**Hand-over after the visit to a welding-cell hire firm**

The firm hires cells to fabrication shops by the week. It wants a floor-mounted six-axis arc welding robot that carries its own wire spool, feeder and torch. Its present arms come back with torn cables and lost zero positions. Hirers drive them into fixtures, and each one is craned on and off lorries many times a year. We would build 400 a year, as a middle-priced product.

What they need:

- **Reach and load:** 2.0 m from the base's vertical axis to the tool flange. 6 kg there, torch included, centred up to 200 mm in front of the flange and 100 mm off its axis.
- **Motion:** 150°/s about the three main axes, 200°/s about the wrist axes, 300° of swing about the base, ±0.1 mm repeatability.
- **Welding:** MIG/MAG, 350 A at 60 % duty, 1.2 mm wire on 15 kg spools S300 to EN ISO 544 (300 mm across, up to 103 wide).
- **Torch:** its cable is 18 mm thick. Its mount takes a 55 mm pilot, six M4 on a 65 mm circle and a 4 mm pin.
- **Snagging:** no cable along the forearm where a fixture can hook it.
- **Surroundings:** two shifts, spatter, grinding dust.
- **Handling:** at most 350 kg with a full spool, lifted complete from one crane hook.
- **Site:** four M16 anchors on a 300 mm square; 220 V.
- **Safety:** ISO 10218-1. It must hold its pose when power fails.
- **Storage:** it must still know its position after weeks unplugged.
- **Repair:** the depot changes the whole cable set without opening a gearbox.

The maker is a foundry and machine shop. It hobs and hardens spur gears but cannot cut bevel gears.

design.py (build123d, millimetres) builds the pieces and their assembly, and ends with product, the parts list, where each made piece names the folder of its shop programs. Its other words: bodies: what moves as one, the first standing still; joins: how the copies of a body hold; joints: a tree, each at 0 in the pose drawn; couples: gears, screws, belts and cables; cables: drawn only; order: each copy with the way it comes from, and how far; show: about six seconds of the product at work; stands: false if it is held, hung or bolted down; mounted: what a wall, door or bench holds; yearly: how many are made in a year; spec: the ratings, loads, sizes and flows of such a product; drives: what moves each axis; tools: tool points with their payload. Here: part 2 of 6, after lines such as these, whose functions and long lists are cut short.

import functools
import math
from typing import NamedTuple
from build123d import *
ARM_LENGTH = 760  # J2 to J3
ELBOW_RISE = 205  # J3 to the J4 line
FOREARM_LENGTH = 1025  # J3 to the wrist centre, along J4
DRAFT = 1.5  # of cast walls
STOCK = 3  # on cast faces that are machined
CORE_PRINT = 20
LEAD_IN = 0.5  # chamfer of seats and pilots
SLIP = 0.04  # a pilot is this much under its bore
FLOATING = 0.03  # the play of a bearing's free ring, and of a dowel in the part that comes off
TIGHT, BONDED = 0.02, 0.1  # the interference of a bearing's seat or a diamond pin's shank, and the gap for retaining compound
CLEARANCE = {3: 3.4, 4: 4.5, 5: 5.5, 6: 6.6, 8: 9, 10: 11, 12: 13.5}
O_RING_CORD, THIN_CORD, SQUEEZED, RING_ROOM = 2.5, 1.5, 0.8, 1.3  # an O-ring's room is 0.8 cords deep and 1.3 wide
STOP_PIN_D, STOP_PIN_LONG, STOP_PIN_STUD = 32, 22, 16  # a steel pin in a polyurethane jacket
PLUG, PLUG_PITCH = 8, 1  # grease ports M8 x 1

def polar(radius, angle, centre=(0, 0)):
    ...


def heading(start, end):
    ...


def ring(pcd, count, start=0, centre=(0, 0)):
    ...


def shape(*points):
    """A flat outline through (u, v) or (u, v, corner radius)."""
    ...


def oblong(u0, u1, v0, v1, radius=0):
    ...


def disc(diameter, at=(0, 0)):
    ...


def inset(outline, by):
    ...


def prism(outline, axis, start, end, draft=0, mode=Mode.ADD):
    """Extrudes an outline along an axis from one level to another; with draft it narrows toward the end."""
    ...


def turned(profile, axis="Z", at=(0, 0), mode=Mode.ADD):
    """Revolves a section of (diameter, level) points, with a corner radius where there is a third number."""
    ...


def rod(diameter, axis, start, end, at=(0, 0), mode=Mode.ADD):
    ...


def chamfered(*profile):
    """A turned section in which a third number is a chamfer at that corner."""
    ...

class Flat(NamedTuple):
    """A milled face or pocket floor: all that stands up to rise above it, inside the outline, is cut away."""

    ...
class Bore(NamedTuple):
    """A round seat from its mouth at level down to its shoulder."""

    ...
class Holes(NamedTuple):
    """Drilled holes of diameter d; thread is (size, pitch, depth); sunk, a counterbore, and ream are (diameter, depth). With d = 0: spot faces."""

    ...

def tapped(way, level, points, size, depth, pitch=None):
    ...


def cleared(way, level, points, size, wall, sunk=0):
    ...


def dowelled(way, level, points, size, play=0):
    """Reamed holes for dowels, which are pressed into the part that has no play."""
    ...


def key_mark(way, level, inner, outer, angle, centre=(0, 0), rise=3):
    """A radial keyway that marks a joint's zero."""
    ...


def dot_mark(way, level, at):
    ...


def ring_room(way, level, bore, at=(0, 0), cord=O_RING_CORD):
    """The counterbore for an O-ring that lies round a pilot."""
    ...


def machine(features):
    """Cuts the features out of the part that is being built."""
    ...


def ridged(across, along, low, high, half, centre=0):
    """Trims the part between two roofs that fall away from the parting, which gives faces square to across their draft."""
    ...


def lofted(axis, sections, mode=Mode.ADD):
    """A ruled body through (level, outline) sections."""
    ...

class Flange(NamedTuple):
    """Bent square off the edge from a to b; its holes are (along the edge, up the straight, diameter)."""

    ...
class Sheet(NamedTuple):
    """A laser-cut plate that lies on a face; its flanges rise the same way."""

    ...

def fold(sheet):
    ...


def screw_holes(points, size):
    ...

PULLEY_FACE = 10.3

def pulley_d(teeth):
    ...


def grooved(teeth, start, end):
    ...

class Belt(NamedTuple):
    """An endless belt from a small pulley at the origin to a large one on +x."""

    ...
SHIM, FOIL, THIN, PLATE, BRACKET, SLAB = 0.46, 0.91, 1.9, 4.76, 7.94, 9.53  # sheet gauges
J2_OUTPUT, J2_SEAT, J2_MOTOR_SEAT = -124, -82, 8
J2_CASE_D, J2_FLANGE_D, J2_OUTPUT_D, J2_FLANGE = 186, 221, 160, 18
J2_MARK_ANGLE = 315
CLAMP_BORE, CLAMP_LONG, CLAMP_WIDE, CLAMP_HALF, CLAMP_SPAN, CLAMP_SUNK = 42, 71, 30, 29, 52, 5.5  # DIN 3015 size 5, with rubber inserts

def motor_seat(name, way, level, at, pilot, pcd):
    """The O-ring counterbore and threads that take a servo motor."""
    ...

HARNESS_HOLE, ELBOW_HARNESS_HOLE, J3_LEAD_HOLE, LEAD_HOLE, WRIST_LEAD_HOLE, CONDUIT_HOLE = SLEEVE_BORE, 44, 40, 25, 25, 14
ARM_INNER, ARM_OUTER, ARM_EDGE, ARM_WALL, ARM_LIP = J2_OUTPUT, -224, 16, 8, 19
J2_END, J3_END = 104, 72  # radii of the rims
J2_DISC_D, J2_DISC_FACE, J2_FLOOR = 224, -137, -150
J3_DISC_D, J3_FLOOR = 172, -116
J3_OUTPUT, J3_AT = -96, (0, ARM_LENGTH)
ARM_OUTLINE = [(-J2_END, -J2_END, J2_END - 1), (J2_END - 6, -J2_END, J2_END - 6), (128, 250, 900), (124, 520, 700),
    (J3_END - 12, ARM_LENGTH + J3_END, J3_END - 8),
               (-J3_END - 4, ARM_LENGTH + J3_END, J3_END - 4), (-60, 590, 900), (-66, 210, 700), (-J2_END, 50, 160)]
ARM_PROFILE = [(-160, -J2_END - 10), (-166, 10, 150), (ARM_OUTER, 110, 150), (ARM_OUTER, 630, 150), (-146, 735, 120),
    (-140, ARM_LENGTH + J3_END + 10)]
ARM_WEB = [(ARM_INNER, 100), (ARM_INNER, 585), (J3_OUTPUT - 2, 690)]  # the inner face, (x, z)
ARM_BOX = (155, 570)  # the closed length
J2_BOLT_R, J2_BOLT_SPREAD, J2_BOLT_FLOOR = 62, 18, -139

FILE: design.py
J2_BOLTS = [polar(J2_BOLT_R, group + step) for group in (90, 210, 330) for step in (-J2_BOLT_SPREAD, 0, J2_BOLT_SPREAD)]
J3_BOLTS, J3_OUTPUT_D, J3_BOLT_SUNK = ring(72, 6, 0), 118, 10.5
J3_PIN_HOLES = ring(96, 2, 90)  # in the reducer's output; the upper one is used
J2_DOWELS, J3_DOWELS, J3_MARK_ANGLE = [polar(J2_BOLT_R, 270)], J3_PIN_HOLES[:1], 330
ARM_PIN_AT, ARM_PIN_SEAT, ARM_PIN_BOSS = (-30, 152), ARM_INNER - 1, -156  # J2's backward stop
CLAMP_Y, CLAMP_Z, CLAMP_SEAT = 32, (138, 586), -136  # harness clamps
ARM_EARTH_AT = (2, 650)
CLAMP_SCREWS = [(CLAMP_Y + side * CLAMP_SPAN / 2, z) for z in CLAMP_Z for side in (-1, 1)]
ARM_TOOLING = [(-56, 126), (86, 128), (86, 144), (-32, 578), (-18, 578), (84, 578)]
ARM_BOSS_AT, ARM_BOSS_FACE = (-161, 553), -72
J3_PAD_FACE, J3_PAD_Z, J3_PAD_LONG, J3_PAD_END = -76, 640, 44, -158  # J3's stop pad


@functools.cache
def arm_outside():
    """Parted at its inner face."""
    outline = shape(*ARM_OUTLINE)
    with BuildPart() as inner:
        prism(outline, "X", ARM_INNER, J3_OUTPUT, 3)
        prism(shape(*ARM_WEB[1:], (J3_OUTPUT - 2, ARM_LENGTH), (ARM_INNER, ARM_LENGTH)), "Y", -150, 150, mode=Mode.INTERSECT)
    with BuildPart() as boss:
        x, z = ARM_BOSS_AT
        prism(shape((ARM_INNER, z - 24), (x - 23, z - 22, 21), (x - 23, z + 22, 21), (ARM_INNER, z + 24)), "Y", ARM_BOSS_FACE - 4, -55)
        prism(oblong(ARM_BOSS_FACE, -45, z - 30, z + 30), "X", ARM_INNER, x - 30, DRAFT, Mode.INTERSECT)
    with BuildPart() as arm:
        prism(outline, "X", ARM_INNER, ARM_OUTER - 10, DRAFT)
        prism(shape(*ARM_PROFILE, (0, ARM_PROFILE[-1][1]), (0, ARM_PROFILE[0][1])), "Y", -150, 150, mode=Mode.INTERSECT)
        fillet([edge for edge in arm.edges() if edge.bounding_box().max.X < ARM_INNER - 5 and edge.bounding_box().size.Z > 0.01], ARM_EDGE - 2)
        add(inner.part)
        turned([(0, J2_DISC_FACE), (J2_DISC_D - 2, J2_DISC_FACE, 4), (J2_DISC_D, ARM_INNER), (J2_DISC_D - 1, ARM_INNER + 2 + STOCK),
            (0, ARM_INNER + 2 + STOCK)], "X")
        turned([(0, ARM_INNER - 3), (J3_DISC_D - 1, ARM_INNER - 3), (J3_DISC_D, ARM_INNER), (J3_DISC_D - 2, J3_OUTPUT + 2 + STOCK),
            (0, J3_OUTPUT + 2 + STOCK)], "X", J3_AT)
        for end in (ARM_INNER - 6, ARM_INNER + 11):  # lug behind J3
            prism(shape((60, ARM_LENGTH - 15), (124, ARM_LENGTH + 7, 4), (124, ARM_LENGTH + 52, 4), (45, ARM_LENGTH + 52)), "X", ARM_INNER,
                end, DRAFT)
        prism(oblong(-78, -55, 242, 302, 6), "X", ARM_INNER, -182, DRAFT)  # J2's stop pad meets the buffer 8 degrees past the limit; it runs out to the parting
        prism(oblong(J3_PAD_FACE, -55, J3_PAD_Z - J3_PAD_LONG / 2, J3_PAD_Z + J3_PAD_LONG / 2, 6), "X", ARM_INNER, J3_PAD_END,
            DRAFT)  # J3's stop pad meets the buffer 3 degrees past the limit; it runs out to the parting
        add(boss.part)
    return arm.part


@functools.cache
def arm_core():
    """The room in the arm; its prints stand in the two openings."""
    outline = shape(*ARM_OUTLINE)
    with BuildPart() as middle:
        prism(inset(outline, ARM_WALL + 1), "X", ARM_INNER, ARM_OUTER + ARM_WALL, DRAFT)
        prism(oblong(-150, 150, ARM_BOX[0] - 10, ARM_BOX[1] + 15), "X", ARM_INNER, ARM_OUTER, mode=Mode.INTERSECT)
    with BuildPart() as core:
        prism(inset(outline, ARM_LIP - 3), "X", J3_OUTPUT, ARM_OUTER - 30, 1.1)
        add(middle.part)
        floor = [(J2_FLOOR, -J2_END), (J2_FLOOR, 85, 10), (ARM_INNER - 9, 125, 10), (ARM_INNER - 9, 590, 10), (J3_OUTPUT - 12, 680, 6),
            (J3_FLOOR - STOCK, 700, 6), (J3_FLOOR - STOCK, ARM_LENGTH + J3_END)]
        prism(shape(*floor, (0, floor[-1][1]), (0, floor[0][1])), "Y", -150, 150, mode=Mode.SUBTRACT)
        prism(oblong(ARM_OUTER - 40, ARM_OUTER + ARM_WALL, *ARM_BOX, 3), "Y", -150, 150, mode=Mode.SUBTRACT)  # outer wall
        prism(shape((ARM_INNER, 606), (-146, 606), (-146, 625), (J3_FLOOR - 6, 700), (J3_OUTPUT, 700)), "Y", 44, 52, mode=Mode.SUBTRACT)  # rib under J3
        for at in (*CLAMP_SCREWS, ARM_EARTH_AT):
            turned([(0, J3_OUTPUT), (28, J3_OUTPUT), (20, CLAMP_SEAT - STOCK), (0, CLAMP_SEAT - STOCK)], "X", at, Mode.SUBTRACT)
        turned([(0, ARM_INNER), (38, ARM_INNER), (32, ARM_PIN_BOSS, 4), (0, ARM_PIN_BOSS)], "X", ARM_PIN_AT, Mode.SUBTRACT)
    return core.part


def kidney(angle):
    """The recess for one group of J2's bolts."""
    arc = Edge.make_three_point_arc(*(polar(J2_BOLT_R, angle + step) for step in (-J2_BOLT_SPREAD, 0, J2_BOLT_SPREAD)))
    return Face(Wire([arc]).offset_2d(11))


LOWER_ARM = {
    "tooling holes": Holes("+X", ARM_INNER, ARM_TOOLING, 6.8, 11),
    "J2 face": Flat("+X", J2_OUTPUT + 2, disc(J2_DISC_D + 8)),
    "J2 pilot": Bore("+X", J2_OUTPUT + 2, J2_OUTPUT_D, 2),
    "J2 bolts": cleared("+X", J2_OUTPUT, J2_BOLTS, 12, 27),
    "J3 face": Flat("+X", J3_OUTPUT + 2, disc(J3_DISC_D + 8, J3_AT)),
    "J3 pilot": Bore("+X", J3_OUTPUT + 2, J3_OUTPUT_D, 2, J3_AT),
    "J2 dowel": dowelled("+X", J2_OUTPUT, J2_DOWELS, 10),
    "J3 dowel": dowelled("+X", J3_OUTPUT, [(y, ARM_LENGTH + z) for y, z in J3_DOWELS], 10),
    "J2 zero mark": key_mark("+X", J2_OUTPUT - 1, J2_DISC_D / 2 - 10, J2_DISC_D / 2 + 5, J2_MARK_ANGLE),
    "J3 zero mark": key_mark("+X", J3_OUTPUT - 1, J3_DISC_D / 2 - 10, J3_DISC_D / 2 + 5, J3_MARK_ANGLE, J3_AT),
    "pin face": Holes("+X", ARM_INNER + 1, [ARM_PIN_AT], 0, 0, sunk=(STOP_PIN_D + 2, ARM_INNER + 1 - ARM_PIN_SEAT)),
    "stop pin": tapped("+X", ARM_PIN_SEAT, [ARM_PIN_AT], STOP_PIN_STUD, 21, 2),
    **{f"bolt recess {k + 1}": Flat("-X", J2_BOLT_FLOOR, kidney(angle), 12) for k, angle in enumerate((90, 210, 330))},
    "cap face": Flat("-X", J3_FLOOR, disc(104, J3_AT)),
    "J3 bolts": cleared("-X", J3_FLOOR, [(y, ARM_LENGTH + z) for y, z in J3_BOLTS], 10, 20, J3_BOLT_SUNK),
    "cap screw": tapped("-X", J3_FLOOR, [J3_AT], 8, 12),
    "clamp faces": Holes("-X", CLAMP_SEAT - STOCK - 1, [*CLAMP_SCREWS, ARM_EARTH_AT], 0, 0, sunk=(24, STOCK + 1)),
    "clamp screws": tapped("+X", ARM_INNER, CLAMP_SCREWS, 6, 14),
    "earth screw": tapped("-X", CLAMP_SEAT, [ARM_EARTH_AT], 6, 11),
    "clip thread": tapped("-Y", ARM_BOSS_FACE, [ARM_BOSS_AT], 10, 24),
}


def make_lower_arm():
    with BuildPart() as arm:
        add(arm_outside())
        add(arm_core(), mode=Mode.SUBTRACT)
        machine(LOWER_ARM)
    return arm.part


J3_CAP = Sheet("-X", J3_FLOOR, THIN, disc(100, J3_AT), screw_holes([J3_AT], 8))


def make_j3_cap():
    with BuildPart() as cap:
        fold(J3_CAP)
    return cap.part


# ---------------------------------------------------------------- elbow, J3 and J4
ELBOW_DRUM_D = 184
# cycloidal reducer, size 42: case in the elbow, output on the lower arm
J3_SEAT, J3_MOTOR_SEAT = -62, 12
J3_CASE_D, J3_FLANGE_D, J3_FLANGE, J3_CASE_PCD, J3_CASE_COUNT = 133, 159, 16, 146, 16
J3_CASE_SCREWS = ring(J3_CASE_PCD, J3_CASE_COUNT, 180 / J3_CASE_COUNT)
MID_PILOT, MID_PCD = 95, 130  # 110 mm servo flange
J3_PLUG_AT, J3_PLUG_FACE = (-24, 0), ELBOW_DRUM_D / 2 - 3
HEAD_FRONT, HEAD_BACK, HEAD_LOW, HEAD_TOP, HEAD_NEAR, HEAD_FAR, HEAD_WALL = -197, -48, 102, 288, -110, 56, 8
HEAD_SIDE = [(HEAD_FRONT, HEAD_LOW, 6), (-102, HEAD_LOW, 20), (HEAD_BACK, 138, 20), (HEAD_BACK, HEAD_TOP, 6), (HEAD_FRONT, HEAD_TOP, 6)]
GUSSET = [(HEAD_FRONT + 1, HEAD_LOW + 4), (-76, -51), (30, 0), (HEAD_BACK, HEAD_LOW + 45)]
GUSSET_NEAR, GUSSET_FAR = -56, 4
J4_AT, BARREL_D, BARREL_FACE, J4_SEAT = (0, ELBOW_RISE), 162, -232, -215
REAR_FACE, REAR_WALL = -44, 14
GUARD_D, GUARD_WALL, GUARD_LONG, GUARD_END, GUARD_SEAT = 80, 1.5, 124, REAR_FACE - 13, -72  # keeps the harness off J4's spinning sleeve
J4_BELT = Belt(76, 30, 44)
J4_MOTOR_DROP = 28
J4_MOTOR_AT = (math.sqrt(J4_BELT.centres**2 - J4_MOTOR_DROP**2), ELBOW_RISE - J4_MOTOR_DROP)
HOUSE_LOW, HOUSE_TOP, HOUSE_FAR = 115, 236, 144
MOTOR_HOUSE = oblong(-208, REAR_FACE + 5, HOUSE_LOW, HOUSE_TOP, 8)  # round the J4 motor
REAR_PAD = oblong(-70, REAR_FACE + 4.9, ELBOW_RISE - 58, ELBOW_RISE + 56, 4)
ELBOW_EYE_AT, ELBOW_EYE_FACE = (92, -186), HOUSE_TOP - 3
ELBOW_RECESS = Pos(-68, 134) * Rot(0, 0, -42) * oblong(-20, 20, -8, 8, 7.9)
J3_LEADS_AT = (27, -150)  # in the head's floor
# J3's buffer hangs from a steel plate under the head's floor
STOP_Y, STOP_WIDE, STOP_SEAT, STOP_THICK, STOP_BUFFER_X, STOP_INNER = -138, 45, HEAD_LOW - 2, 20, -141, -62
STOP_SCREWS = [(-74, STOP_Y + side * 11) for side in (-1, 1)]
ELBOW_TOOLING = [(-140, 76), (-112, 76), (-84, 76), (-98, 40)]  # in the gusset's web
ELBOW_RIB, ELBOW_RIB_OUT = (-76, -62), 24  # two ribs on the motor's house, by which the casting is clamped
ELBOW_RIB_HOLES = [(HOUSE_FAR - 16, HOUSE_TOP + 11), (HOUSE_FAR - 16, HOUSE_LOW - 11), (HEAD_FAR + 14, HOUSE_LOW - 11)]
SIDE_COVER_FACE, SIDE_COVER_WALL = -170, 5
SIDE_COVER_SCREWS = [(HEAD_FRONT + 14, HEAD_LOW + 14), (HEAD_FRONT + 14, HEAD_TOP - 14), (HEAD_BACK - 14, HEAD_TOP - 14), (HEAD_BACK - 14, 160)]
HEAD_SLOPE = heading(HEAD_SIDE[1], HEAD_SIDE[2])
HARNESS_INLET = Pos(-141, -79.5, 120.5) * Rot(180 + HEAD_SLOPE, 0, 0)  # in the side cover's sloping floor, looking at J3's axis
HEAD_OUTLETS = [(-75, z) for z in (238, 202, 166)]  # in the rear wall
FEEDER_PAD, FEEDER_PAD_SCREWS = 100, [(x, y) for x in (-44, -14) for y in (8, 46)]
TOP_PLUG_AT, TOP_PLUG_FACE = (-62, -140), 292
REAR_COVER = shape((-54, 151, 12), (8, 151, 10), (30, 119, 12), (140, 119, 12), (140, 232, 12), (57, 232, 10), (40, 257, 12), (-54, 257, 12))
REAR_COVER_BACK, COVER_WALL = -8, 4
STEADY_D, STEADY_LONG, STEADY_FACE = 39, 10, -2  # the plain bush that carries the liner's rear end
REAR_COVER_SCREWS = [(-45, ELBOW_RISE - 45), (-45, ELBOW_RISE + 43), (36, 128), (131, 223), (131, 128)]


class WaveUnit(NamedTuple):
    """A hollow strain wave unit, from its catalogue sheet: z = 0 is the flange's seat, the output looks up."""

    flange_d: float
    flange: float
    pcd: float
    screw: int
    body_d: float
    depth: float
    output: float
    bore: float
    shaft_d: float
    output_d: float
    output_pcd: float
    output_count: int
    output_screw: int
    input_d: float
    input_end: float
    input_pcd: float
    input_screw: int


WAVE_32 = WaveUnit(147, 11, 132, 5, 115, 32.5, 25, 36, 44, 97, 72, 12, 5, 54, 39.5, 45, 4)
WAVE_20 = WaveUnit(95, 8, 84, 3, 74, 25.5, 19, 21, 26, 62, 46, 8, 4, 34, 31.5, 27.5, 3)
WAVE_RATIO, WAVE_SCREWS = 80, 12
J4_OUTPUT, J4_INPUT = J4_SEAT - WAVE_32.output, J4_SEAT + WAVE_32.input_end
J4_CASE_SCREWS = ring(WAVE_32.pcd, WAVE_SCREWS, 0, J4_AT)

# the sliding plate of a 60 mm servo flange: three slots along the belt
SMALL_PILOT, SMALL_PCD, SMALL_FRAME = 50, 70, 60
PLATE_SLOTS, PLATE_SLIDE = [(-42, 12), (-20, -42), (20, -42)], 4
MOTOR_WINDOW = (72, 66)
PULLEY_OUT, PULLEY_HUB, PULLEY_RIM = 6.5, 7.5, 1.2  # from the motor's face to its pulley; the pulley's hub and flanges
BELT_OUT = PULLEY_OUT + PULLEY_HUB + PULLEY_RIM + PULLEY_FACE / 2
J4_PLATE_SCREWS = [(J4_MOTOR_AT[0] + u, J4_MOTOR_AT[1] + v) for u, v in PLATE_SLOTS]


@functools.cache
def elbow_outside():
    """Parted at x = 0."""
    with BuildPart() as barrel:
        rod(BARREL_D, "Y", BARREL_FACE - 10, HEAD_FRONT + 20, J4_AT)
        ridged("Y", "Z", BARREL_FACE - 4, 0, BARREL_D / 2 + 1)
    with BuildPart() as plug:
        rod(70, "Z", HEAD_TOP - 6, TOP_PLUG_FACE + 6, TOP_PLUG_AT)
        prism(oblong(TOP_PLUG_AT[0], 0, TOP_PLUG_AT[1] - 36, TOP_PLUG_AT[1] + 36), "Z", HEAD_TOP - 6, TOP_PLUG_FACE + 6)
        ridged("Z", "Y", 0, TOP_PLUG_FACE + 4, 110)
        ridged("Y", "Z", TOP_PLUG_AT[1] - 35.5, TOP_PLUG_AT[1] + 35.5, 110)
    with BuildPart() as elbow:
        for outline, near, far in ((shape(*HEAD_SIDE), HEAD_NEAR - STOCK, HEAD_FAR), (REAR_PAD, -58, HEAD_FAR - 1), (MOTOR_HOUSE, 0, HOUSE_FAR),
                                   (disc(ELBOW_DRUM_D), J3_SEAT - STOCK, GUSSET_FAR), (shape(*GUSSET), GUSSET_NEAR, GUSSET_FAR),
                                   (oblong(-60, 62, 50, FEEDER_PAD + STOCK + 0.5, 6), J3_SEAT + 4, GUSSET_FAR - 1)):
            for end in filter(None, (near, far)):
                prism(outline, "X", 0, end, 1.1)
        add([barrel.part, plug.part])
        prism(oblong(-58, 58, -58, 58, 8), "X", 0, J3_MOTOR_SEAT + STOCK, DRAFT)  # motor pad
        prism(shape((-165, 90, 6), (-96, 8, 6), (-62, 90, 6)), "X", GUSSET_NEAR - 1, -12, 3, Mode.SUBTRACT)  # pocket in the gusset
        prism(oblong(-60, 60, HEAD_TOP - 10, HEAD_TOP + 8, 4).moved(Pos(HEAD_FRONT + 32, 0)), "X", 0, 40, DRAFT)  # pad on the head
        prism(oblong(STOP_Y - STOP_WIDE / 2 - 3, STOP_Y + STOP_WIDE / 2 + 3, STOP_SEAT - STOCK - 1, HEAD_LOW + 8, 3), "X", GUSSET_NEAR + 4, HEAD_NEAR - STOCK,
            1.1)  # seat of J3's stop
        prism(oblong(*ELBOW_RIB, HOUSE_LOW - ELBOW_RIB_OUT, HOUSE_TOP + ELBOW_RIB_OUT, 4), "X", 0, HOUSE_FAR - 2, 1.1)
    return elbow.part


@functools.cache
def elbow_cores():
    """J3's bore, and the room in the head with its prints at the side, front and back."""
    with BuildPart() as drum:
        turned([(0, -95), (124, -95), (127, J3_SEAT - STOCK), (127, -12, 5), (89, -12), (89, J3_MOTOR_SEAT), (86, 40), (0, 40)], "X")
    with BuildPart() as head:
        prism(inset(shape(*((y, z, 14) for y, z, _ in HEAD_SIDE)), HEAD_WALL + 3), "X", HEAD_NEAR + 12, HEAD_FAR - HEAD_WALL)
        prism(oblong(-198, REAR_FACE - REAR_WALL, HOUSE_LOW + 11, HOUSE_TOP - 14, 8), "X", 20, HOUSE_FAR - HEAD_WALL)
        rod(GUARD_D + 16, "Y", GUARD_SEAT, REAR_FACE, J4_AT, Mode.SUBTRACT)  # boss of the guard tube
        turned([(0, HOUSE_TOP), (34, HOUSE_TOP), (26, ELBOW_EYE_FACE - 19), (0, ELBOW_EYE_FACE - 19)], at=ELBOW_EYE_AT, mode=Mode.SUBTRACT)  # boss of the eye bolt
        prism(oblong(STOP_Y - 21, STOP_Y + 21, HEAD_LOW, HEAD_LOW + 22, 5), "X", HEAD_NEAR, STOP_INNER + 2, mode=Mode.SUBTRACT)  # boss of the stop's screws
        prism(oblong(HEAD_FRONT + 24, HEAD_BACK - 24, HEAD_LOW + 30, HEAD_TOP - 22, 16), "X", HEAD_NEAR + 14, HEAD_NEAR - 35, DRAFT)
        turned([(0, -180), (109, -180), (109, J4_SEAT - STOCK), (143, J4_SEAT - STOCK), (143, -255), (0, -290)], "Y", J4_AT)
        turned([(0, -80), (GUARD_D - 8, -80), (GUARD_D - 8, -20), (0, 0)], "Y", J4_AT)
    return drum.part, head.part


ELBOW_HOUSING = {
    "tooling holes": Holes("-X", -12, ELBOW_TOOLING, 8.5, 17),
    "rib holes": Holes("+Y", ELBOW_RIB[1], ELBOW_RIB_HOLES, 8.5, 15),
    "side face": Flat("-X", HEAD_NEAR, oblong(HEAD_FRONT - 4, HEAD_BACK + 4, HEAD_LOW - 4, HEAD_TOP + 4)),
    "side cover screws": tapped("-X", HEAD_NEAR, SIDE_COVER_SCREWS, 5, 14),

    "J3 flange face": Flat("-X", J3_SEAT, disc(ELBOW_DRUM_D + 4)),
    "J3 case seat": Bore("-X", J3_SEAT, J3_CASE_D, 22, lead=0),
    "J3 case O-ring room": ring_room("-X", J3_SEAT, J3_CASE_D, cord=THIN_CORD),
    "J3 case screws": tapped("-X", J3_SEAT, J3_CASE_SCREWS, 6, 16),
    "J3 motor face": Flat("+X", J3_MOTOR_SEAT, oblong(-66, 66, -66, 66, 12)),
    "J3 motor pilot": Bore("-X", -14, MID_PILOT, 14 + J3_MOTOR_SEAT + STOCK + 1, lead=0),  # in one clamping with the reducer's seat
    "J3 zero mark": key_mark("-X", J3_SEAT + 3, J3_FLANGE_D / 2 + 2, ELBOW_DRUM_D / 2 + 5, J3_MARK_ANGLE),
    **motor_seat("J3", "+X", J3_MOTOR_SEAT, (0, 0), MID_PILOT, MID_PCD),
    "barrel face": Flat("-Y", BARREL_FACE, disc(BARREL_D + 8, J4_AT), STOCK + 2),
    "J4 flange room": Bore("-Y", BARREL_FACE, WAVE_32.flange_d + 2, J4_SEAT - BARREL_FACE, J4_AT),
    "J4 case seat": Bore("-Y", J4_SEAT, WAVE_32.body_d, 34, J4_AT),
    "J4 case screws": tapped("-Y", J4_SEAT, J4_CASE_SCREWS, 5, 16),
    "guard seat": Bore("-Y", GUARD_SEAT - 1, GUARD_D + 2 * BONDED, GUARD_END - GUARD_SEAT + 1, J4_AT, lead=0),
    "bearing seat": Bore("-Y", GUARD_END, 78 + FLOATING, REAR_FACE - GUARD_END + 6, J4_AT, lead=0),  # in one clamping with the reducer's seat
    "J4 zero mark": dot_mark("-X", -BARREL_D / 2, (BARREL_FACE + 6, ELBOW_RISE)),
    "rear face": Flat("+Y", REAR_FACE, shape((-70, 141, 12), (6, 141), (6, HOUSE_LOW - 12, 12), (HOUSE_FAR + 12, HOUSE_LOW - 12, 12),
        (HOUSE_FAR + 12, ELBOW_RISE + 68, 12), (-70, ELBOW_RISE + 68, 12)), STOCK + 3),
    "motor window": Flat("+Y", REAR_FACE - REAR_WALL - 3, oblong(J4_MOTOR_AT[0] - MOTOR_WINDOW[0] / 2 + 2, J4_MOTOR_AT[0] + MOTOR_WINDOW[0] / 2 - 2,
        J4_MOTOR_AT[1] - MOTOR_WINDOW[1] / 2, J4_MOTOR_AT[1] + MOTOR_WINDOW[1] / 2, 7), REAR_WALL + 3),
    "plate screws": tapped("+Y", REAR_FACE, J4_PLATE_SCREWS, 4, 10),
    "rear cover screws": tapped("+Y", REAR_FACE, REAR_COVER_SCREWS, 4, 10),
    "lead outlets": Holes("+Y", HEAD_BACK + 1, HEAD_OUTLETS, LEAD_HOLE, 14),
    "J3 lead outlet": Holes("-Z", HEAD_LOW - 1, [J3_LEADS_AT], J3_LEAD_HOLE, 15),
    "stop seat": Flat("-Z", STOP_SEAT, oblong(HEAD_NEAR - 14, STOP_INNER + 4, STOP_Y - STOP_WIDE / 2 - 12, STOP_Y + STOP_WIDE / 2 + 12, 10)),
    "stop screws": tapped("-Z", STOP_SEAT, STOP_SCREWS, 10, 27),
    "front recess": Flat("-Y", HEAD_FRONT + 4, ELBOW_RECESS, 4),
    "eye bolt face": Holes("+Z", HOUSE_TOP, [ELBOW_EYE_AT], 0, 0, sunk=(26, HOUSE_TOP - ELBOW_EYE_FACE)),
    "eye bolt": tapped("+Z", ELBOW_EYE_FACE, [ELBOW_EYE_AT], 10, 22),
    "feeder pad": Flat("+Z", FEEDER_PAD, oblong(J3_SEAT - 8, GUSSET_FAR + 12, -12, 74, 10), STOCK + 2),
    "feeder pad screws": tapped("+Z", FEEDER_PAD, FEEDER_PAD_SCREWS, 8, 17),
    "plug face": Flat("+Z", TOP_PLUG_FACE, disc(84, TOP_PLUG_AT), STOCK + 2),
    "plug thread": tapped("+Z", TOP_PLUG_FACE, [TOP_PLUG_AT], 20, 19, 1.5),
    "J3 grease ports": Holes("-Z", -J3_PLUG_FACE, [J3_PLUG_AT], PLUG - PLUG_PITCH, 27, thread=(PLUG, PLUG_PITCH, 12)),
    "J3 plug face": Flat("-Z", -J3_PLUG_FACE, oblong(J3_SEAT - 4, J3_PLUG_AT[0] + 10, -30, 30)),
    "J3 fill port": Holes("+Y", J3_PLUG_FACE, [J3_PLUG_AT], PLUG - PLUG_PITCH, 27, thread=(PLUG, PLUG_PITCH, 12)),
    "J3 fill face": Holes("+Y", J3_PLUG_FACE + 4, [J3_PLUG_AT], 0, 0, sunk=(16, 4)),
}


def make_elbow_housing():
    with BuildPart() as elbow:
        add(elbow_outside())
        add(elbow_cores(), mode=Mode.SUBTRACT)
        machine(ELBOW_HOUSING)
    return elbow.part


def cup_outside(outline, axis, rim, back, edge=5):
    """A cast cover from its rim, with stock there, to its rounded back."""
    sign = 1 if back > rim else -1
    with BuildPart() as cover:
        prism(outline, axis, rim - sign * STOCK, back, DRAFT)
        fillet(cover.faces().sort_by(getattr(Axis, axis))[-(sign > 0)].edges(), edge)
    return cover.part


def cup_core(outline, axis, rim, floor, bosses=(), boss_d=14):
    """The room in a cover, round the bosses of its screws, with a print beyond the rim."""
    sign = 1 if floor > rim else -1
    parting = rim - sign * STOCK
    with BuildPart() as core:
        prism(outline, axis, parting, floor, DRAFT)
        for at in bosses:
            turned([(0, parting), (boss_d, parting), (boss_d + abs(floor - rim) / 20, floor + sign), (0, floor + sign)], axis, at, Mode.SUBTRACT)
        prism(outline, axis, parting, parting - sign * CORE_PRINT, DRAFT)
    return core.part


SIDE_COVER_OUTLINE = inset(shape(*((y, z, radius + 6) for y, z, radius in HEAD_SIDE)), 2)


@functools.cache
def elbow_cover_outside():
    with BuildPart() as cover:
        add(cup_outside(SIDE_COVER_OUTLINE, "X", HEAD_NEAR, SIDE_COVER_FACE))
        prism(oblong(HEAD_FRONT - 4, HEAD_FRONT + 21, HEAD_LOW - 14, HEAD_LOW + 8, 3), "X", HEAD_NEAR + STOCK, SIDE_COVER_FACE + 12, DRAFT)  # corner lug
    return cover.part


def elbow_cover_core():
    return cup_core(inset(SIDE_COVER_OUTLINE, SIDE_COVER_WALL), "X", HEAD_NEAR, SIDE_COVER_FACE + SIDE_COVER_WALL, SIDE_COVER_SCREWS, 19)


ELBOW_COVER = {
    "rim": Flat("+X", HEAD_NEAR, oblong(HEAD_FRONT - 8, HEAD_BACK + 4, HEAD_LOW - 18, HEAD_TOP + 4)),
    "screw holes": cleared("-X", SIDE_COVER_FACE, SIDE_COVER_SCREWS, 5, HEAD_NEAR - SIDE_COVER_FACE, 30),
}
INLET_BORE = Bore("+Z", 2, ELBOW_HARNESS_HOLE, 12, lead=0)  # along the inlet's axis


def make_elbow_side_cover():
    with BuildPart() as cover:
        add(elbow_cover_outside())
        add(elbow_cover_core(), mode=Mode.SUBTRACT)
        machine(ELBOW_COVER)
        add([HARNESS_INLET * cut for cut in INLET_BORE.solids()], mode=Mode.SUBTRACT)
    return cover.part


STOP_OUTER = STOP_BUFFER_X - 17
STOP_PLATE_HOLES = {"screw holes": cleared("-Z", STOP_SEAT - STOP_THICK, STOP_SCREWS, 10, STOP_THICK),
    "buffer stud": tapped("-Z", STOP_SEAT - STOP_THICK, [(STOP_BUFFER_X, STOP_Y)], 8, STOP_THICK + 2.5)}


def make_stop_plate():
    with BuildPart() as plate:
        prism(oblong(STOP_OUTER, STOP_INNER, STOP_Y - STOP_WIDE / 2, STOP_Y + STOP_WIDE / 2), "Z", STOP_SEAT, STOP_SEAT - STOP_THICK)
        machine(STOP_PLATE_HOLES)
    return plate.part


def rear_cover_outside():
    with BuildPart() as cover:
        add(cup_outside(REAR_COVER, "Y", REAR_FACE, REAR_COVER_BACK))
        turned([(0, REAR_COVER_BACK), (STEADY_D + 14, REAR_COVER_BACK), (STEADY_D + 12, STEADY_FACE), (0, STEADY_FACE)], "Y", J4_AT)  # boss of the bush
    return cover.part


def rear_cover_core():
    return cup_core(inset(REAR_COVER, COVER_WALL), "Y", REAR_FACE, REAR_COVER_BACK - COVER_WALL, REAR_COVER_SCREWS)


BELT_COVER = {
    "rim": Flat("-Y", REAR_FACE, oblong(-60, HOUSE_FAR, HOUSE_LOW, ELBOW_RISE + 58)),
    "bush seat": Bore("-Y", REAR_COVER_BACK - COVER_WALL, STEADY_D, STEADY_LONG + 1, J4_AT),
    "screw holes": cleared("+Y", REAR_COVER_BACK, REAR_COVER_SCREWS, 4, REAR_COVER_BACK - REAR_FACE, 14),
}


def make_elbow_rear_cover():
    with BuildPart() as cover:
        add(rear_cover_outside())
        add(rear_cover_core(), mode=Mode.SUBTRACT)
        machine(BELT_COVER)
    return cover.part


def slot(at):
    return Pos(*at) * oblong(-(PLATE_SLIDE + CLEARANCE[4]) / 2, (PLATE_SLIDE + CLEARANCE[4]) / 2, -CLEARANCE[4] / 2, CLEARANCE[4] / 2,
        CLEARANCE[4] / 2 - 0.05)


MOTOR_PLATE = Sheet("+Z", 0, PLATE, shape((31, 31, 4), (-31, 31, 4), (-31, 21, 3), (-50, 21, 6), (-50, 3, 6), (-31, 3, 3), (-31, -48.5, 5),
    (31, -48.5, 5)), [disc(SMALL_PILOT + 0.4), *map(slot, PLATE_SLOTS)])
MOTOR_PLATE_HOLES = {"motor screws": tapped("+Z", PLATE, ring(SMALL_PCD, 4, 45), 5, PLATE + 2)}


def make_motor_plate():
    with BuildPart() as plate:
        fold(MOTOR_PLATE)
        machine(MOTOR_PLATE_HOLES)
    return plate.part


# J4's driven pulley is a long sleeve on the reducer's input
J4_BELT_AT = REAR_FACE + BELT_OUT - J4_INPUT
J4_PULLEY_END, J4_PULLEY_WEB, J4_BEARING_AT = J4_BELT_AT + 6, 36, REAR_FACE - 12 - J4_INPUT
J4_PULLEY = chamfered((WAVE_32.input_d + SLIP, -5, LEAD_IN), (59.6, -5, LEAD_IN), (59.6, J4_BEARING_AT - 1), (60 + TIGHT, J4_BEARING_AT),
    (60 + TIGHT, J4_BEARING_AT + 10), (63, J4_BEARING_AT + 10), (63, J4_BELT_AT - 6),
                      (pulley_d(J4_BELT.large), J4_BELT_AT - 6), (pulley_d(J4_BELT.large), J4_PULLEY_END), (53, J4_PULLEY_END, LEAD_IN),
                      (53, J4_PULLEY_WEB), (37, J4_PULLEY_WEB), (37, 0), (WAVE_32.input_d + SLIP, 0))
J4_PULLEY_HOLES = {"input screws": cleared("-Z", 0, ring(WAVE_32.input_pcd, 6), 4, J4_PULLEY_WEB)}


def make_j4_pulley():
    with BuildPart() as pulley:
        turned(J4_PULLEY)
        grooved(J4_BELT.large, J4_PULLEY_END - 12, J4_PULLEY_END)
        machine(J4_PULLEY_HOLES)
    return pulley.part


# J4's output flange and the liner of its bore; z = 0 is the reducer's output face
J4_FLANGE_D, J4_FLANGE_LONG, NECK_PILOT, NECK_ROOT_PCD = 152, 26, 100, 136
NECK_ROOT_SCREWS = [polar(NECK_ROOT_PCD / 2, angle) for angle in (-40, 0, 40, 140, 180, 220)]
NECK_ROOT_DOWELS = [polar(NECK_ROOT_PCD / 2, 90)]
LINER_D, LINER_WALL, LINER_LONG, LINER_FRONT = 35, 1, 266, J4_OUTPUT - 19
J4_FLANGE = chamfered((LINER_D + BONDED, 0, LEAD_IN), (WAVE_32.output_d + SLIP, 0), (WAVE_32.output_d + SLIP, -2, LEAD_IN), (118, -2), (118, -6),
    (J4_FLANGE_D, -6, 1), (J4_FLANGE_D, J4_FLANGE_LONG, 1),
                      (NECK_PILOT, J4_FLANGE_LONG, LEAD_IN), (NECK_PILOT, 12), (LINER_D + BONDED, 12, LEAD_IN))
J4_FLANGE_HOLES = {
    "output screws": cleared("+Z", 12, ring(WAVE_32.output_pcd, WAVE_32.output_count), 5, 12),
    "neck screws": tapped("+Z", J4_FLANGE_LONG, NECK_ROOT_SCREWS, 6, 16),
    "neck dowel": dowelled("+Z", J4_FLANGE_LONG, NECK_ROOT_DOWELS, 6),
    "zero mark": dot_mark("-X", -J4_FLANGE_D / 2, (0, 0)),
}


def make_j4_flange():
    with BuildPart() as flange:
        turned(J4_FLANGE)
        machine(J4_FLANGE_HOLES)
    return flange.part


def make_j4_liner():
    with BuildPart() as liner:
        with BuildSketch():
            Circle(LINER_D / 2)
            Circle(LINER_D / 2 - LINER_WALL, mode=Mode.SUBTRACT)
        extrude(amount=LINER_LONG)
    return liner.part


def make_j4_guard():
    with BuildPart() as guard:
        with BuildSketch():
            Circle(GUARD_D / 2)
            Circle(GUARD_D / 2 - GUARD_WALL, mode=Mode.SUBTRACT)
        extrude(amount=GUARD_LONG)
    return guard.part


# the wire feeder's bracket is a channel on the elbow's pad, with an insulating plate under the feeder
FEEDER_NEAR, FEEDER_FAR, FEEDER_FRONT, FEEDER_BACK, FEEDER_LOW, FEEDER_TOP = -116, 46, 152, 355, 145, 310
RAIL_NEAR, RAIL_FAR, RAIL_FRONT, RAIL_BACK, RAIL_BEND = -80, 14, -6, 368, 5
RAIL_TOP, INSULATOR, AIR_GAP = FEEDER_PAD + PLATE, 16, 4  # the feeder is live: its screws keep this gap from the bracket
INSULATOR_SCREWS, FEEDER_THREADS = [(x, y) for x in (-56, -2) for y in (175, 335)], [(x, y) for x in (-48, -10) for y in (205, 305)]
FEEDER_SHIFT, PAD_HOLE = 6, 8.4  # the feeder stands aside from the J4 line, on a bracket with close-fitting holes, so that its door passes the lower arm
FEEDER_SCREWS = [(x + FEEDER_SHIFT, y) for x, y in FEEDER_THREADS]
FEEDER_BRACKET = Sheet(
    "-Z", RAIL_TOP, PLATE,
    oblong(RAIL_NEAR, RAIL_FAR + FEEDER_SHIFT, RAIL_FRONT, RAIL_BACK),
    [disc(PAD_HOLE, at) for at in FEEDER_PAD_SCREWS] + screw_holes(INSULATOR_SCREWS, 6) + [disc(15 + 2 * AIR_GAP, at) for at in FEEDER_SCREWS],
    [Flange((x, RAIL_FRONT), (x, RAIL_BACK), 23) for x in (RAIL_NEAR, RAIL_FAR + FEEDER_SHIFT)],
    RAIL_BEND,
)
INSULATOR_OUTLINE = oblong(RAIL_NEAR - 8, RAIL_FAR + 16, FEEDER_FRONT - 4, RAIL_BACK - 4, 5)
INSULATOR_HOLES = {"bracket screws": tapped("-Z", RAIL_TOP, INSULATOR_SCREWS, 6, INSULATOR + 2),
    "feeder screws": cleared("-Z", RAIL_TOP, FEEDER_SCREWS, 6, INSULATOR)}


def make_feeder_bracket():
    with BuildPart() as bracket:
        fold(FEEDER_BRACKET)
    return bracket.part


def make_feeder_insulator():
    with BuildPart() as plate:
        prism(INSULATOR_OUTLINE, "Z", RAIL_TOP, RAIL_TOP + INSULATOR)
        machine(INSULATOR_HOLES)
    return plate.part


# ---------------------------------------------------------------- forearm and J5
NECK_ROOT, NECK_FLANGE, NECK_END, NECK_WALL = J4_OUTPUT - J4_FLANGE_LONG, 16, -655, 5.5
NECK_D, NECK_FRONT_D, NECK_STEP = 116, 124, (-432, -466)
DUCT = [(0, 70), (26, 69, 4), (41, 56, 4), (41, 30)]  # half the raised duct along the neck's top, (x, z)
NECK_SCREW_SEAT = NECK_ROOT - NECK_FLANGE
NECK_SPIGOT, NECK_END_PCD, NECK_BORE, NECK_PLAY = 90, 107, 82, 0.08
NECK_END_SCREWS = [polar(NECK_END_PCD / 2, angle) for angle in (0, 45, 135, 180, 225, 270, 315)]
NECK_END_DOWELS = [polar(NECK_END_PCD / 2, 90)]


def duct(wall):
    half = [(x - wall * bool(x), z - wall, *radius) for x, z, *radius in DUCT]
    return shape(*half, *((-x, *rest) for x, *rest in half[:0:-1]))


@functools.cache
def neck_outside():
    """Parted at x = 0."""
    flange = NECK_ROOT - NECK_FLANGE
    with BuildPart() as root:
        rod(J4_FLANGE_D, "Y", flange - 6, NECK_ROOT + 12)
        ridged("Y", "Z", flange - 3, NECK_ROOT + 8.5, J4_FLANGE_D / 2 + 1)
    with BuildPart() as neck:
        turned([(0, flange), (NECK_D, flange), (NECK_D, NECK_STEP[0]), (NECK_FRONT_D, NECK_STEP[1]), (NECK_FRONT_D, NECK_END - 12),
            (0, NECK_END - 12)], "Y")
        prism(duct(0), "Y", flange, NECK_END - 12)
        ridged("Y", "Z", NECK_END - 8.5, 0, NECK_FRONT_D / 2 + 1)
        add(root.part)
        for end in (-20, 20):  # lug over the duct's root
            prism(oblong(flange - 12, NECK_ROOT - 2, DUCT[0][1] - 4, J4_FLANGE_D / 2 + 12, 3), "X", 0, end, DRAFT)
    return neck.part


@functools.cache
def neck_core():
    ends, walls = (NECK_ROOT - NECK_FLANGE - 4, NECK_END + 24), 2 * NECK_WALL
    with BuildPart() as core:
        turned([(0, NECK_ROOT + 65), (NECK_BORE + 6, NECK_ROOT + 40), (NECK_BORE + 6, ends[0] + 8), (NECK_D - walls, ends[0] - 6),
            (NECK_D - walls, NECK_STEP[0]), (NECK_FRONT_D - walls, NECK_STEP[1]),
                (NECK_FRONT_D - walls, ends[1] + 16), (NECK_BORE - 4, ends[1]), (NECK_BORE - 4, NECK_END - 40), (0, NECK_END - 65)], "Y")
        prism(duct(NECK_WALL), "Y", ends[0] - 10, ends[1] + 20)
    return core.part


def outside_of(diameter, outline, at=(0, 0)):
    return Face(outline.outer_wire(), [disc(diameter, at).outer_wire()])


NECK = {
    "root spigot end": Flat("+Y", NECK_ROOT + 5, disc(J4_FLANGE_D + 6), 4.5),
    "root face": Flat("+Y", NECK_ROOT, outside_of(NECK_PILOT - NECK_PLAY, disc(J4_FLANGE_D + 26)), 5),
    "root screws": cleared("+Y", NECK_ROOT, NECK_ROOT_SCREWS, 6, NECK_FLANGE + 4),
    "root dowel": dowelled("+Y", NECK_ROOT, NECK_ROOT_DOWELS, 6, FLOATING),
    "front spigot end": Flat("-Y", NECK_END - 5, disc(NECK_FRONT_D + 30), 4.5),
    "front face": Flat("-Y", NECK_END, outside_of(NECK_SPIGOT - NECK_PLAY, disc(NECK_FRONT_D + 40)), 5),
    "front bore": Bore("-Y", NECK_END - 5, NECK_BORE, 32, lead=1),
    "front screws": tapped("-Y", NECK_END, NECK_END_SCREWS, 6, 15),
    "front dowel": dowelled("-Y", NECK_END, NECK_END_DOWELS, 6),
    **{f"screw seat {k + 1}": Flat("+X" if x > 0 else "-X", x - math.copysign(5.5, x), oblong(NECK_SCREW_SEAT - 12, NECK_SCREW_SEAT, z - 10.5,
        z + 10.5, 5), 30) for k, (x, z) in enumerate(NECK_ROOT_SCREWS)},
}


def make_forearm_neck():
    with BuildPart() as neck:
        add(neck_outside())
        add(neck_core(), mode=Mode.SUBTRACT)
        machine(NECK)
    return neck.part


WRIST_AT = (-FOREARM_LENGTH, 0)
PRONG_IN, PRONG_OUT, PRONG_FLOOR, PRONG_RIM, PRONG_END, PRONG_BOSS_D = -76, -116, -96, 10, 48, 110
COLLAR_R, COLLAR_FRONT = 68, -667
BOX_REAR, BOX_FRONT, BOX_LOW, BOX_HIGH, BOX_END, BOX_WALL, CAP_END = -668, -854, 60, 147, -4, 5, 48
J5_SEAT = -85
J5_OUTPUT, J5_INPUT = J5_SEAT + WAVE_20.output, J5_SEAT - WAVE_20.input_end
J5_BELT, J6_BELT = Belt(123, 20, 30), Belt(149, 20, 30)
WRIST_MOTOR_Z, J6_SPACER = 101, 13
J5_MOTOR_AT, J6_MOTOR_AT = ((-FOREARM_LENGTH + math.sqrt(belt.centres**2 - WRIST_MOTOR_Z**2), WRIST_MOTOR_Z) for belt in (J5_BELT, J6_BELT))
J5_PLATE_SCREWS, J6_PLATE_SCREWS = ([(y + side * u, z + v) for u, v in PLATE_SLOTS] for (y, z), side in ((J5_MOTOR_AT, 1), (J6_MOTOR_AT, -1)))
J5_CASE_SCREWS = ring(WAVE_20.pcd, WAVE_SCREWS, 0, WRIST_AT)
PRONG_UPPER, PRONG_LOWER = 27, 17  # slopes of the prong's edges, degrees
FOREARM_TOOLING = [(-686, -52), (-750, 6), *ring(34, 2, 90, WRIST_AT)]  # in the gusset, and in the metal that the bore of J5 removes
LEAD_HOLE_AT = (22, -693)  # in the motor cover's floor


def prong(inward):
    """The outline of the prong and its cover, drawn in by some millimetres."""
    r = PRONG_END - inward
    top, bottom = polar(r, 90 + PRONG_UPPER, WRIST_AT), polar(r, 270 + PRONG_LOWER, WRIST_AT)
    high, rear = BOX_HIGH - inward, BOX_REAR - inward
    knee = top[0] + (high - top[1]) / math.tan(math.radians(PRONG_UPPER))
    heel = (-805, bottom[1] + (-805 - bottom[0]) * math.tan(math.radians(PRONG_LOWER)))
    corners_ = [top, (knee, high, 30 - inward), (rear, high, 18 - inward), (rear, heel[1] + 6, 22 - inward), (*heel, 60 + inward), bottom]
    straight = [edge for edge in shape(*corners_).edges() if (edge.center() - Vector((top[0] + bottom[0]) / 2, (top[1] + bottom[1]) / 2)).length > 1]
    return Face(Wire([*straight, Edge.make_three_point_arc(top, polar(r, 195, WRIST_AT), bottom)]))


SIDE_SCREWS = [(BOX_REAR - 9, BOX_HIGH - 9), (-760, BOX_HIGH - 5), (-836, BOX_HIGH - 5.5),
    polar(105, PRONG_UPPER, polar(PRONG_END - 5, 90 + PRONG_UPPER, WRIST_AT)), polar(PRONG_END - 5, 195, WRIST_AT),
               polar(105, PRONG_LOWER, polar(PRONG_END - 5, 270 + PRONG_LOWER, WRIST_AT)), (-790, 23), (BOX_REAR - 5, 60)]
MOTOR_BOX = shape((BOX_REAR, BOX_LOW, 10), (BOX_REAR, BOX_HIGH, 10), (BOX_FRONT, BOX_HIGH, 26), (BOX_FRONT, BOX_LOW, 26))
END_COVER_SCREWS = [(BOX_REAR - 10, BOX_HIGH - 10), (-767, BOX_LOW + 8), (BOX_FRONT + 13, BOX_HIGH - 14)]
BOX_BLEND = [(0, 14), (2, 7), (7, 2), (16, -2)]  # from the prong into the box's front: out from the one, and from the other


@functools.cache
def forearm_outside():
    """Parted at the prong's inner face."""
    with BuildPart() as collar:
        prism(shape((PRONG_IN, -COLLAR_R - 2), (COLLAR_R, -COLLAR_R + 1, COLLAR_R - 2), (COLLAR_R, COLLAR_R + 3, COLLAR_R - 2),
            (PRONG_IN, COLLAR_R + 6)), "Y", NECK_END + 8, COLLAR_FRONT - 8)
        ridged("Y", "Z", COLLAR_FRONT - 4.6, NECK_END + 4.6, 2 * COLLAR_R + 12, PRONG_IN)
    with BuildPart() as body:
        prism(prong(0), "X", PRONG_IN, PRONG_OUT - STOCK, 1.1)
        turned([(0, PRONG_OUT + 4), (PRONG_BOSS_D - 2, PRONG_OUT + 4, 3), (PRONG_BOSS_D, PRONG_IN), (PRONG_BOSS_D - 0.2, PRONG_IN + 1),
            (0, PRONG_IN + 1)], "X", WRIST_AT)
        prism(shape((NECK_END + 4.6, COLLAR_R + 6), (NECK_END + 4.6, -COLLAR_R - 2, 4), (-700, -COLLAR_R - 2, 50), (-800, 30), (-700, COLLAR_R + 6)),
            "X", PRONG_IN, PRONG_IN - 16, 10)  # gusset
        prism(MOTOR_BOX, "X", PRONG_IN, BOX_END + STOCK, 1.1)
        prism(MOTOR_BOX, "X", PRONG_IN, PRONG_IN - 4, 20)
        lofted("X", [(PRONG_IN + rise, oblong(BOX_FRONT - reach, BOX_FRONT + 50, BOX_LOW + 1 + rise / 20, BOX_HIGH - 14 - rise / 20, 24))
            for rise, reach in BOX_BLEND])
        prism(oblong(BOX_REAR - 12, BOX_REAR + 2, BOX_LOW - 0.3, BOX_LOW + 12, 2), "X", PRONG_IN, BOX_END + STOCK, 1.1)  # fills the corner at the collar
        add(collar.part)
    return body.part


@functools.cache
def forearm_core():
    """The belt's pocket and the motor box, with prints at both ends."""
    with BuildPart() as core:
        prism(prong(PRONG_RIM + 2), "X", PRONG_FLOOR - STOCK, PRONG_OUT - 25, DRAFT)
        prism(oblong(J5_MOTOR_AT[0] - 35, J6_MOTOR_AT[0] + 35, WRIST_MOTOR_Z - MOTOR_WINDOW[1] / 2, WRIST_MOTOR_Z + MOTOR_WINDOW[1] / 2, 6), "X",
            PRONG_FLOOR - 5, PRONG_IN)
        prism(inset(MOTOR_BOX, BOX_WALL + 1.5), "X", PRONG_IN - 2, BOX_END + 30)
        for at in END_COVER_SCREWS:  # bosses
            rod(11, "X", PRONG_IN - 2, BOX_END + STOCK, at, Mode.SUBTRACT)
    return core.part


FOREARM_BODY = {
    "tooling holes": Holes("+X", PRONG_IN + 1, FOREARM_TOOLING, 6.8, 26),
    "cover face": Flat("-X", PRONG_OUT, oblong(-FOREARM_LENGTH - 55, BOX_REAR + 5, -55, BOX_HIGH + 5)),
    "belt pocket": Flat("-X", PRONG_FLOOR, prong(PRONG_RIM), PRONG_FLOOR - PRONG_OUT),
    "plate screws": tapped("-X", PRONG_FLOOR, J5_PLATE_SCREWS + J6_PLATE_SCREWS, 4, 11),
    "cover screws": tapped("-X", PRONG_OUT, SIDE_SCREWS, 4, 12),
    "box end": Flat("+X", BOX_END, oblong(BOX_FRONT - 12, COLLAR_FRONT, BOX_LOW - 26, BOX_HIGH + 12, 10), COLLAR_R - BOX_END),
    "end cover screws": tapped("+X", BOX_END, END_COVER_SCREWS, 4, 12),
    "boss face": Flat("+X", PRONG_IN - 2, disc(PRONG_BOSS_D + 8, WRIST_AT)),
    "J5 flange room": Bore("+X", PRONG_IN - 2, WAVE_20.flange_d + 1, PRONG_IN - 2 - J5_SEAT, WRIST_AT),
    "J5 case seat": Bore("+X", J5_SEAT, WAVE_20.body_d, 15, WRIST_AT),
    "J5 case screws": tapped("+X", J5_SEAT, J5_CASE_SCREWS, 3, 8),
    "collar face": Flat("+Y", NECK_END, oblong(-110, 82, -84, 88, 12), 6),
    "collar seat": Bore("+Y", NECK_END, NECK_SPIGOT, 23),
    "collar screws": cleared("+Y", NECK_END, NECK_END_SCREWS, 6, 22),
    "collar dowel": dowelled("+Y", NECK_END, NECK_END_DOWELS, 6, FLOATING),
    "J5 zero mark": dot_mark("-Y", -FOREARM_LENGTH - PRONG_BOSS_D / 2, (PRONG_IN - 7, 0)),
    "collar front": Flat("+X", -60, oblong(COLLAR_FRONT - 22, COLLAR_FRONT, -88, 56, 10), COLLAR_R + 62),
}


def make_forearm_body():
    with BuildPart() as body:
        add(forearm_outside())
        add(forearm_core(), mode=Mode.SUBTRACT)
        machine(FOREARM_BODY)
    return body.part


SIDE_FACE, SIDE_STEP, SIDE_SCREW_SEAT, SIDE_SCREW_ROOM = -143, 2, -126, 11
SIDE_STEP_D, SIDE_STEP_AT = 300, (BOX_REAR, 80)  # the raised rear field ends in an arc
SIDE_PANEL = shape((-1052, -32, 24), (-1058, 14, 20), (-830, 122, 12), (-830, 34, 12))  # a sunk field


@functools.cache
def forearm_cover_outside():
    with BuildPart() as cover:
        prism(prong(0.7), "X", PRONG_OUT + STOCK, SIDE_FACE - SIDE_STEP, DRAFT)
        fillet(cover.faces().sort_by(Axis.X)[0].edges(), 9)
        turned([(SIDE_STEP_D - 6 * SIDE_STEP, SIDE_FACE - 1.5 * SIDE_STEP), (SIDE_STEP_D, SIDE_FACE), (900, SIDE_FACE), (900, SIDE_FACE - 1.5 * SIDE_STEP)],
            "X", SIDE_STEP_AT, Mode.SUBTRACT)
        prism(SIDE_PANEL, "X", SIDE_FACE - 0.5, SIDE_FACE + 1, 20, Mode.SUBTRACT)
    return cover.part


def forearm_cover_core():
    return cup_core(prong(PRONG_RIM - 1), "X", PRONG_OUT, SIDE_FACE + 4.5, SIDE_SCREWS, SIDE_SCREW_ROOM + 7)


FOREARM_COVER = {
    "rim": Flat("+X", PRONG_OUT, oblong(-FOREARM_LENGTH - 55, BOX_REAR + 5, -55, BOX_HIGH + 5)),
    "screw holes": Holes("-X", SIDE_FACE - SIDE_STEP - 1, SIDE_SCREWS, CLEARANCE[4], 31,
        sunk=(SIDE_SCREW_ROOM, SIDE_SCREW_SEAT - SIDE_FACE + SIDE_STEP + 1)),
}


def make_forearm_cover():
    with BuildPart() as cover:
        add(forearm_cover_outside())
        add(forearm_cover_core(), mode=Mode.SUBTRACT)
        machine(FOREARM_COVER)
    return cover.part


def motor_cover_outside():
    return cup_outside(inset(MOTOR_BOX, 1.3), "X", BOX_END, CAP_END, 7)


def motor_cover_core():
    return cup_core(inset(MOTOR_BOX, 1.3 + COVER_WALL), "X", BOX_END, CAP_END - COVER_WALL, END_COVER_SCREWS, 13)


MOTOR_COVER = {
    "rim": Flat("-X", BOX_END, oblong(BOX_FRONT - 4, BOX_REAR + 4, BOX_LOW - 4, BOX_HIGH + 4)),
    "screw holes": cleared("+X", CAP_END, END_COVER_SCREWS, 4, CAP_END - BOX_END, 32),
    "lead hole": Holes("-Z", BOX_LOW, [LEAD_HOLE_AT], WRIST_LEAD_HOLE, 9),
}


def make_motor_cover():
    with BuildPart() as cover:
        add(motor_cover_outside())
        add(motor_cover_core(), mode=Mode.SUBTRACT)
        machine(MOTOR_COVER)
    return cover.part


# The two driven pulleys and J6's shaft lie on the J5 axis, with z along +x from the wrist centre.
J5_BELT_X, J6_BELT_X = PRONG_FLOOR - BELT_OUT, PRONG_FLOOR - J6_SPACER - BELT_OUT
WRIST_PULLEY_D, SHAFT_D, SHAFT_KEY, SHAFT_KEYWAY = pulley_d(J5_BELT.large), 12, 4, 7.8
J5_TEETH, J6_TEETH = ((x - PULLEY_FACE / 2, x + PULLEY_FACE / 2) for x in (J5_BELT_X, J6_BELT_X))

J5_PULLEY_WEB, J6_PULLEY_WEB = J5_INPUT - 3, -130
J5_PULLEY = chamfered((19.5, J5_PULLEY_WEB), (35, J5_PULLEY_WEB), (35, J5_TEETH[0], 0.3), (WRIST_PULLEY_D, J5_TEETH[0]),
    (WRIST_PULLEY_D, J5_TEETH[1]), (WAVE_20.input_d + SLIP, J5_TEETH[1], LEAD_IN), (WAVE_20.input_d + SLIP, J5_INPUT), (19.5, J5_INPUT))
J5_PULLEY_HOLES = {"input screws": cleared("+Z", J5_INPUT, ring(WAVE_20.input_pcd, 6), 3, 3)}
J6_PULLEY = chamfered((SHAFT_D, J6_PULLEY_WEB), (20, J6_PULLEY_WEB), (20, J6_TEETH[0], 0.3), (WRIST_PULLEY_D, J6_TEETH[0]),
    (WRIST_PULLEY_D, J6_TEETH[1]), (18.5, J6_TEETH[1]), (18.5, J5_INPUT - 1, 0.3), (15, J5_INPUT - 1), (15, J5_INPUT), (SHAFT_D, J5_INPUT, 0.3))


def make_j5_pulley():
    with BuildPart() as pulley:
        turned(J5_PULLEY)
        grooved(J5_BELT.large, *J5_TEETH)
        machine(J5_PULLEY_HOLES)
    return pulley.part


def make_j6_pulley():
    with BuildPart() as pulley:
        turned(J6_PULLEY)
        grooved(J6_BELT.large, *J6_TEETH)
        prism(oblong(0, SHAFT_KEYWAY, -SHAFT_KEY / 2, SHAFT_KEY / 2), "Z", J6_PULLEY_WEB, J5_INPUT, mode=Mode.SUBTRACT)
    return pulley.part


# ---------------------------------------------------------------- wrist and J6
WRIST_D = 112
ADAPTER_FACE, WRIST_FACE, WRIST_ROOM = -59, -24, -28
# short strain wave unit, size 20, on the J5 axis
J6_UNIT_D, J6_UNIT_LONG, J6_UNIT_PCD, J6_OUTPUT_D, J6_OUTPUT_PCD, J6_RATIO = 90, 19, 82, 70, 44, 50
J6_UNIT_SCREWS, J6_UNIT_SUNK, J6_OUTPUT_SCREWS = ring(J6_UNIT_PCD, 8, 22.5), 4, ring(J6_OUTPUT_PCD, 8)
J6_OUTPUT = ADAPTER_FACE + J6_UNIT_LONG
# The shaft's fixed bearing is shut in between a shoulder of the adapter and a retainer
INNER_BEARING, GENERATOR_END = J5_OUTPUT + FOIL, ADAPTER_FACE + 13
RETAINER_D, SHOULDER_BORE, SHAFT_SEAL, SEAL_FLOOR = 34, 18.5, (15, 21, 3), ADAPTER_FACE - 0.2
SEAL_BOSS_D, SEAL_BOSS, GENERATOR_FOOT = 27, SEAL_FLOOR + SHAFT_SEAL[2], ADAPTER_FACE + 3.5
SHAFT_ENDS, SHAFT_KEY_LONG, SHAFT_KEY_DEEP = (J6_PULLEY_WEB + 0.5, GENERATOR_END - 0.5), 8, 2.5
SHAFT_KEYS = (SHAFT_ENDS[0] + 6.5, SHAFT_ENDS[1] - 5)
J6_SHAFT = chamfered((0, SHAFT_ENDS[0]), (SHAFT_D - 0.02, SHAFT_ENDS[0], LEAD_IN), (SHAFT_D - 0.02, J5_INPUT - 0.5), (SHAFT_D + 0.01, J5_INPUT),
    (SHAFT_D + 0.01, J5_INPUT + 5), (14.5, J5_INPUT + 5),
                     (14.5, INNER_BEARING), (SHAFT_D + 0.01, INNER_BEARING), (SHAFT_D + 0.01, GENERATOR_FOOT - 0.5),
                     (SHAFT_D - 0.02, GENERATOR_FOOT), (SHAFT_D - 0.02, SHAFT_ENDS[1], LEAD_IN), (0, SHAFT_ENDS[1]))
KEY_OUTLINE = oblong(-SHAFT_KEY / 2, SHAFT_KEY / 2, -SHAFT_KEY_LONG / 2, SHAFT_KEY_LONG / 2, SHAFT_KEY / 2 - 0.01)
J6_SHAFT_FEATURES = {
    **{f"key seat {k + 1}": Flat("+X", SHAFT_D / 2 - SHAFT_KEY_DEEP, Pos(0, z) * KEY_OUTLINE, SHAFT_KEY_DEEP + 0.5)
        for k, z in enumerate(SHAFT_KEYS)},
    "pulley screw": tapped("-Z", SHAFT_ENDS[0], [(0, 0)], 4, 10),
    "generator screw": tapped("+Z", SHAFT_ENDS[1], [(0, 0)], 4, 10),
}
WRIST_SCREWS, WRIST_SPIGOT = [polar(51.5, angle) for angle in range(-105, 106, 35)], 93
WRIST_DOWELS = [polar(51.5, 150)]
ADAPTER = chamfered((21 - TIGHT / 2, INNER_BEARING, 0.3), (RETAINER_D + 0.4, INNER_BEARING), (RETAINER_D + 0.4, J5_OUTPUT),
    (WAVE_20.output_d + SLIP, J5_OUTPUT),
    (WAVE_20.output_d + SLIP, J5_OUTPUT - 2, LEAD_IN), (97, J5_OUTPUT - 2), (97, PRONG_IN, LEAD_IN),
                    (WRIST_D, PRONG_IN, 1), (WRIST_D, ADAPTER_FACE, 1), (WRIST_SPIGOT - SLIP, ADAPTER_FACE),
                        (WRIST_SPIGOT - SLIP, ADAPTER_FACE + 4, 0.4), (J6_UNIT_D + SLIP, ADAPTER_FACE + 4, 0.3), (J6_UNIT_D + SLIP, ADAPTER_FACE),
                        (SEAL_BOSS_D, ADAPTER_FACE), (SEAL_BOSS_D, SEAL_BOSS), (SHAFT_SEAL[1], SEAL_BOSS, 0.3), (SHAFT_SEAL[1], SEAL_FLOOR),
                        (SHOULDER_BORE, SEAL_FLOOR), (SHOULDER_BORE, INNER_BEARING + 5), (21 - TIGHT / 2, INNER_BEARING + 5))
RETAINER = Sheet("+Z", J5_OUTPUT, FOIL, disc(RETAINER_D), [disc(SHOULDER_BORE)])
ADAPTER_SUNK = 2.6
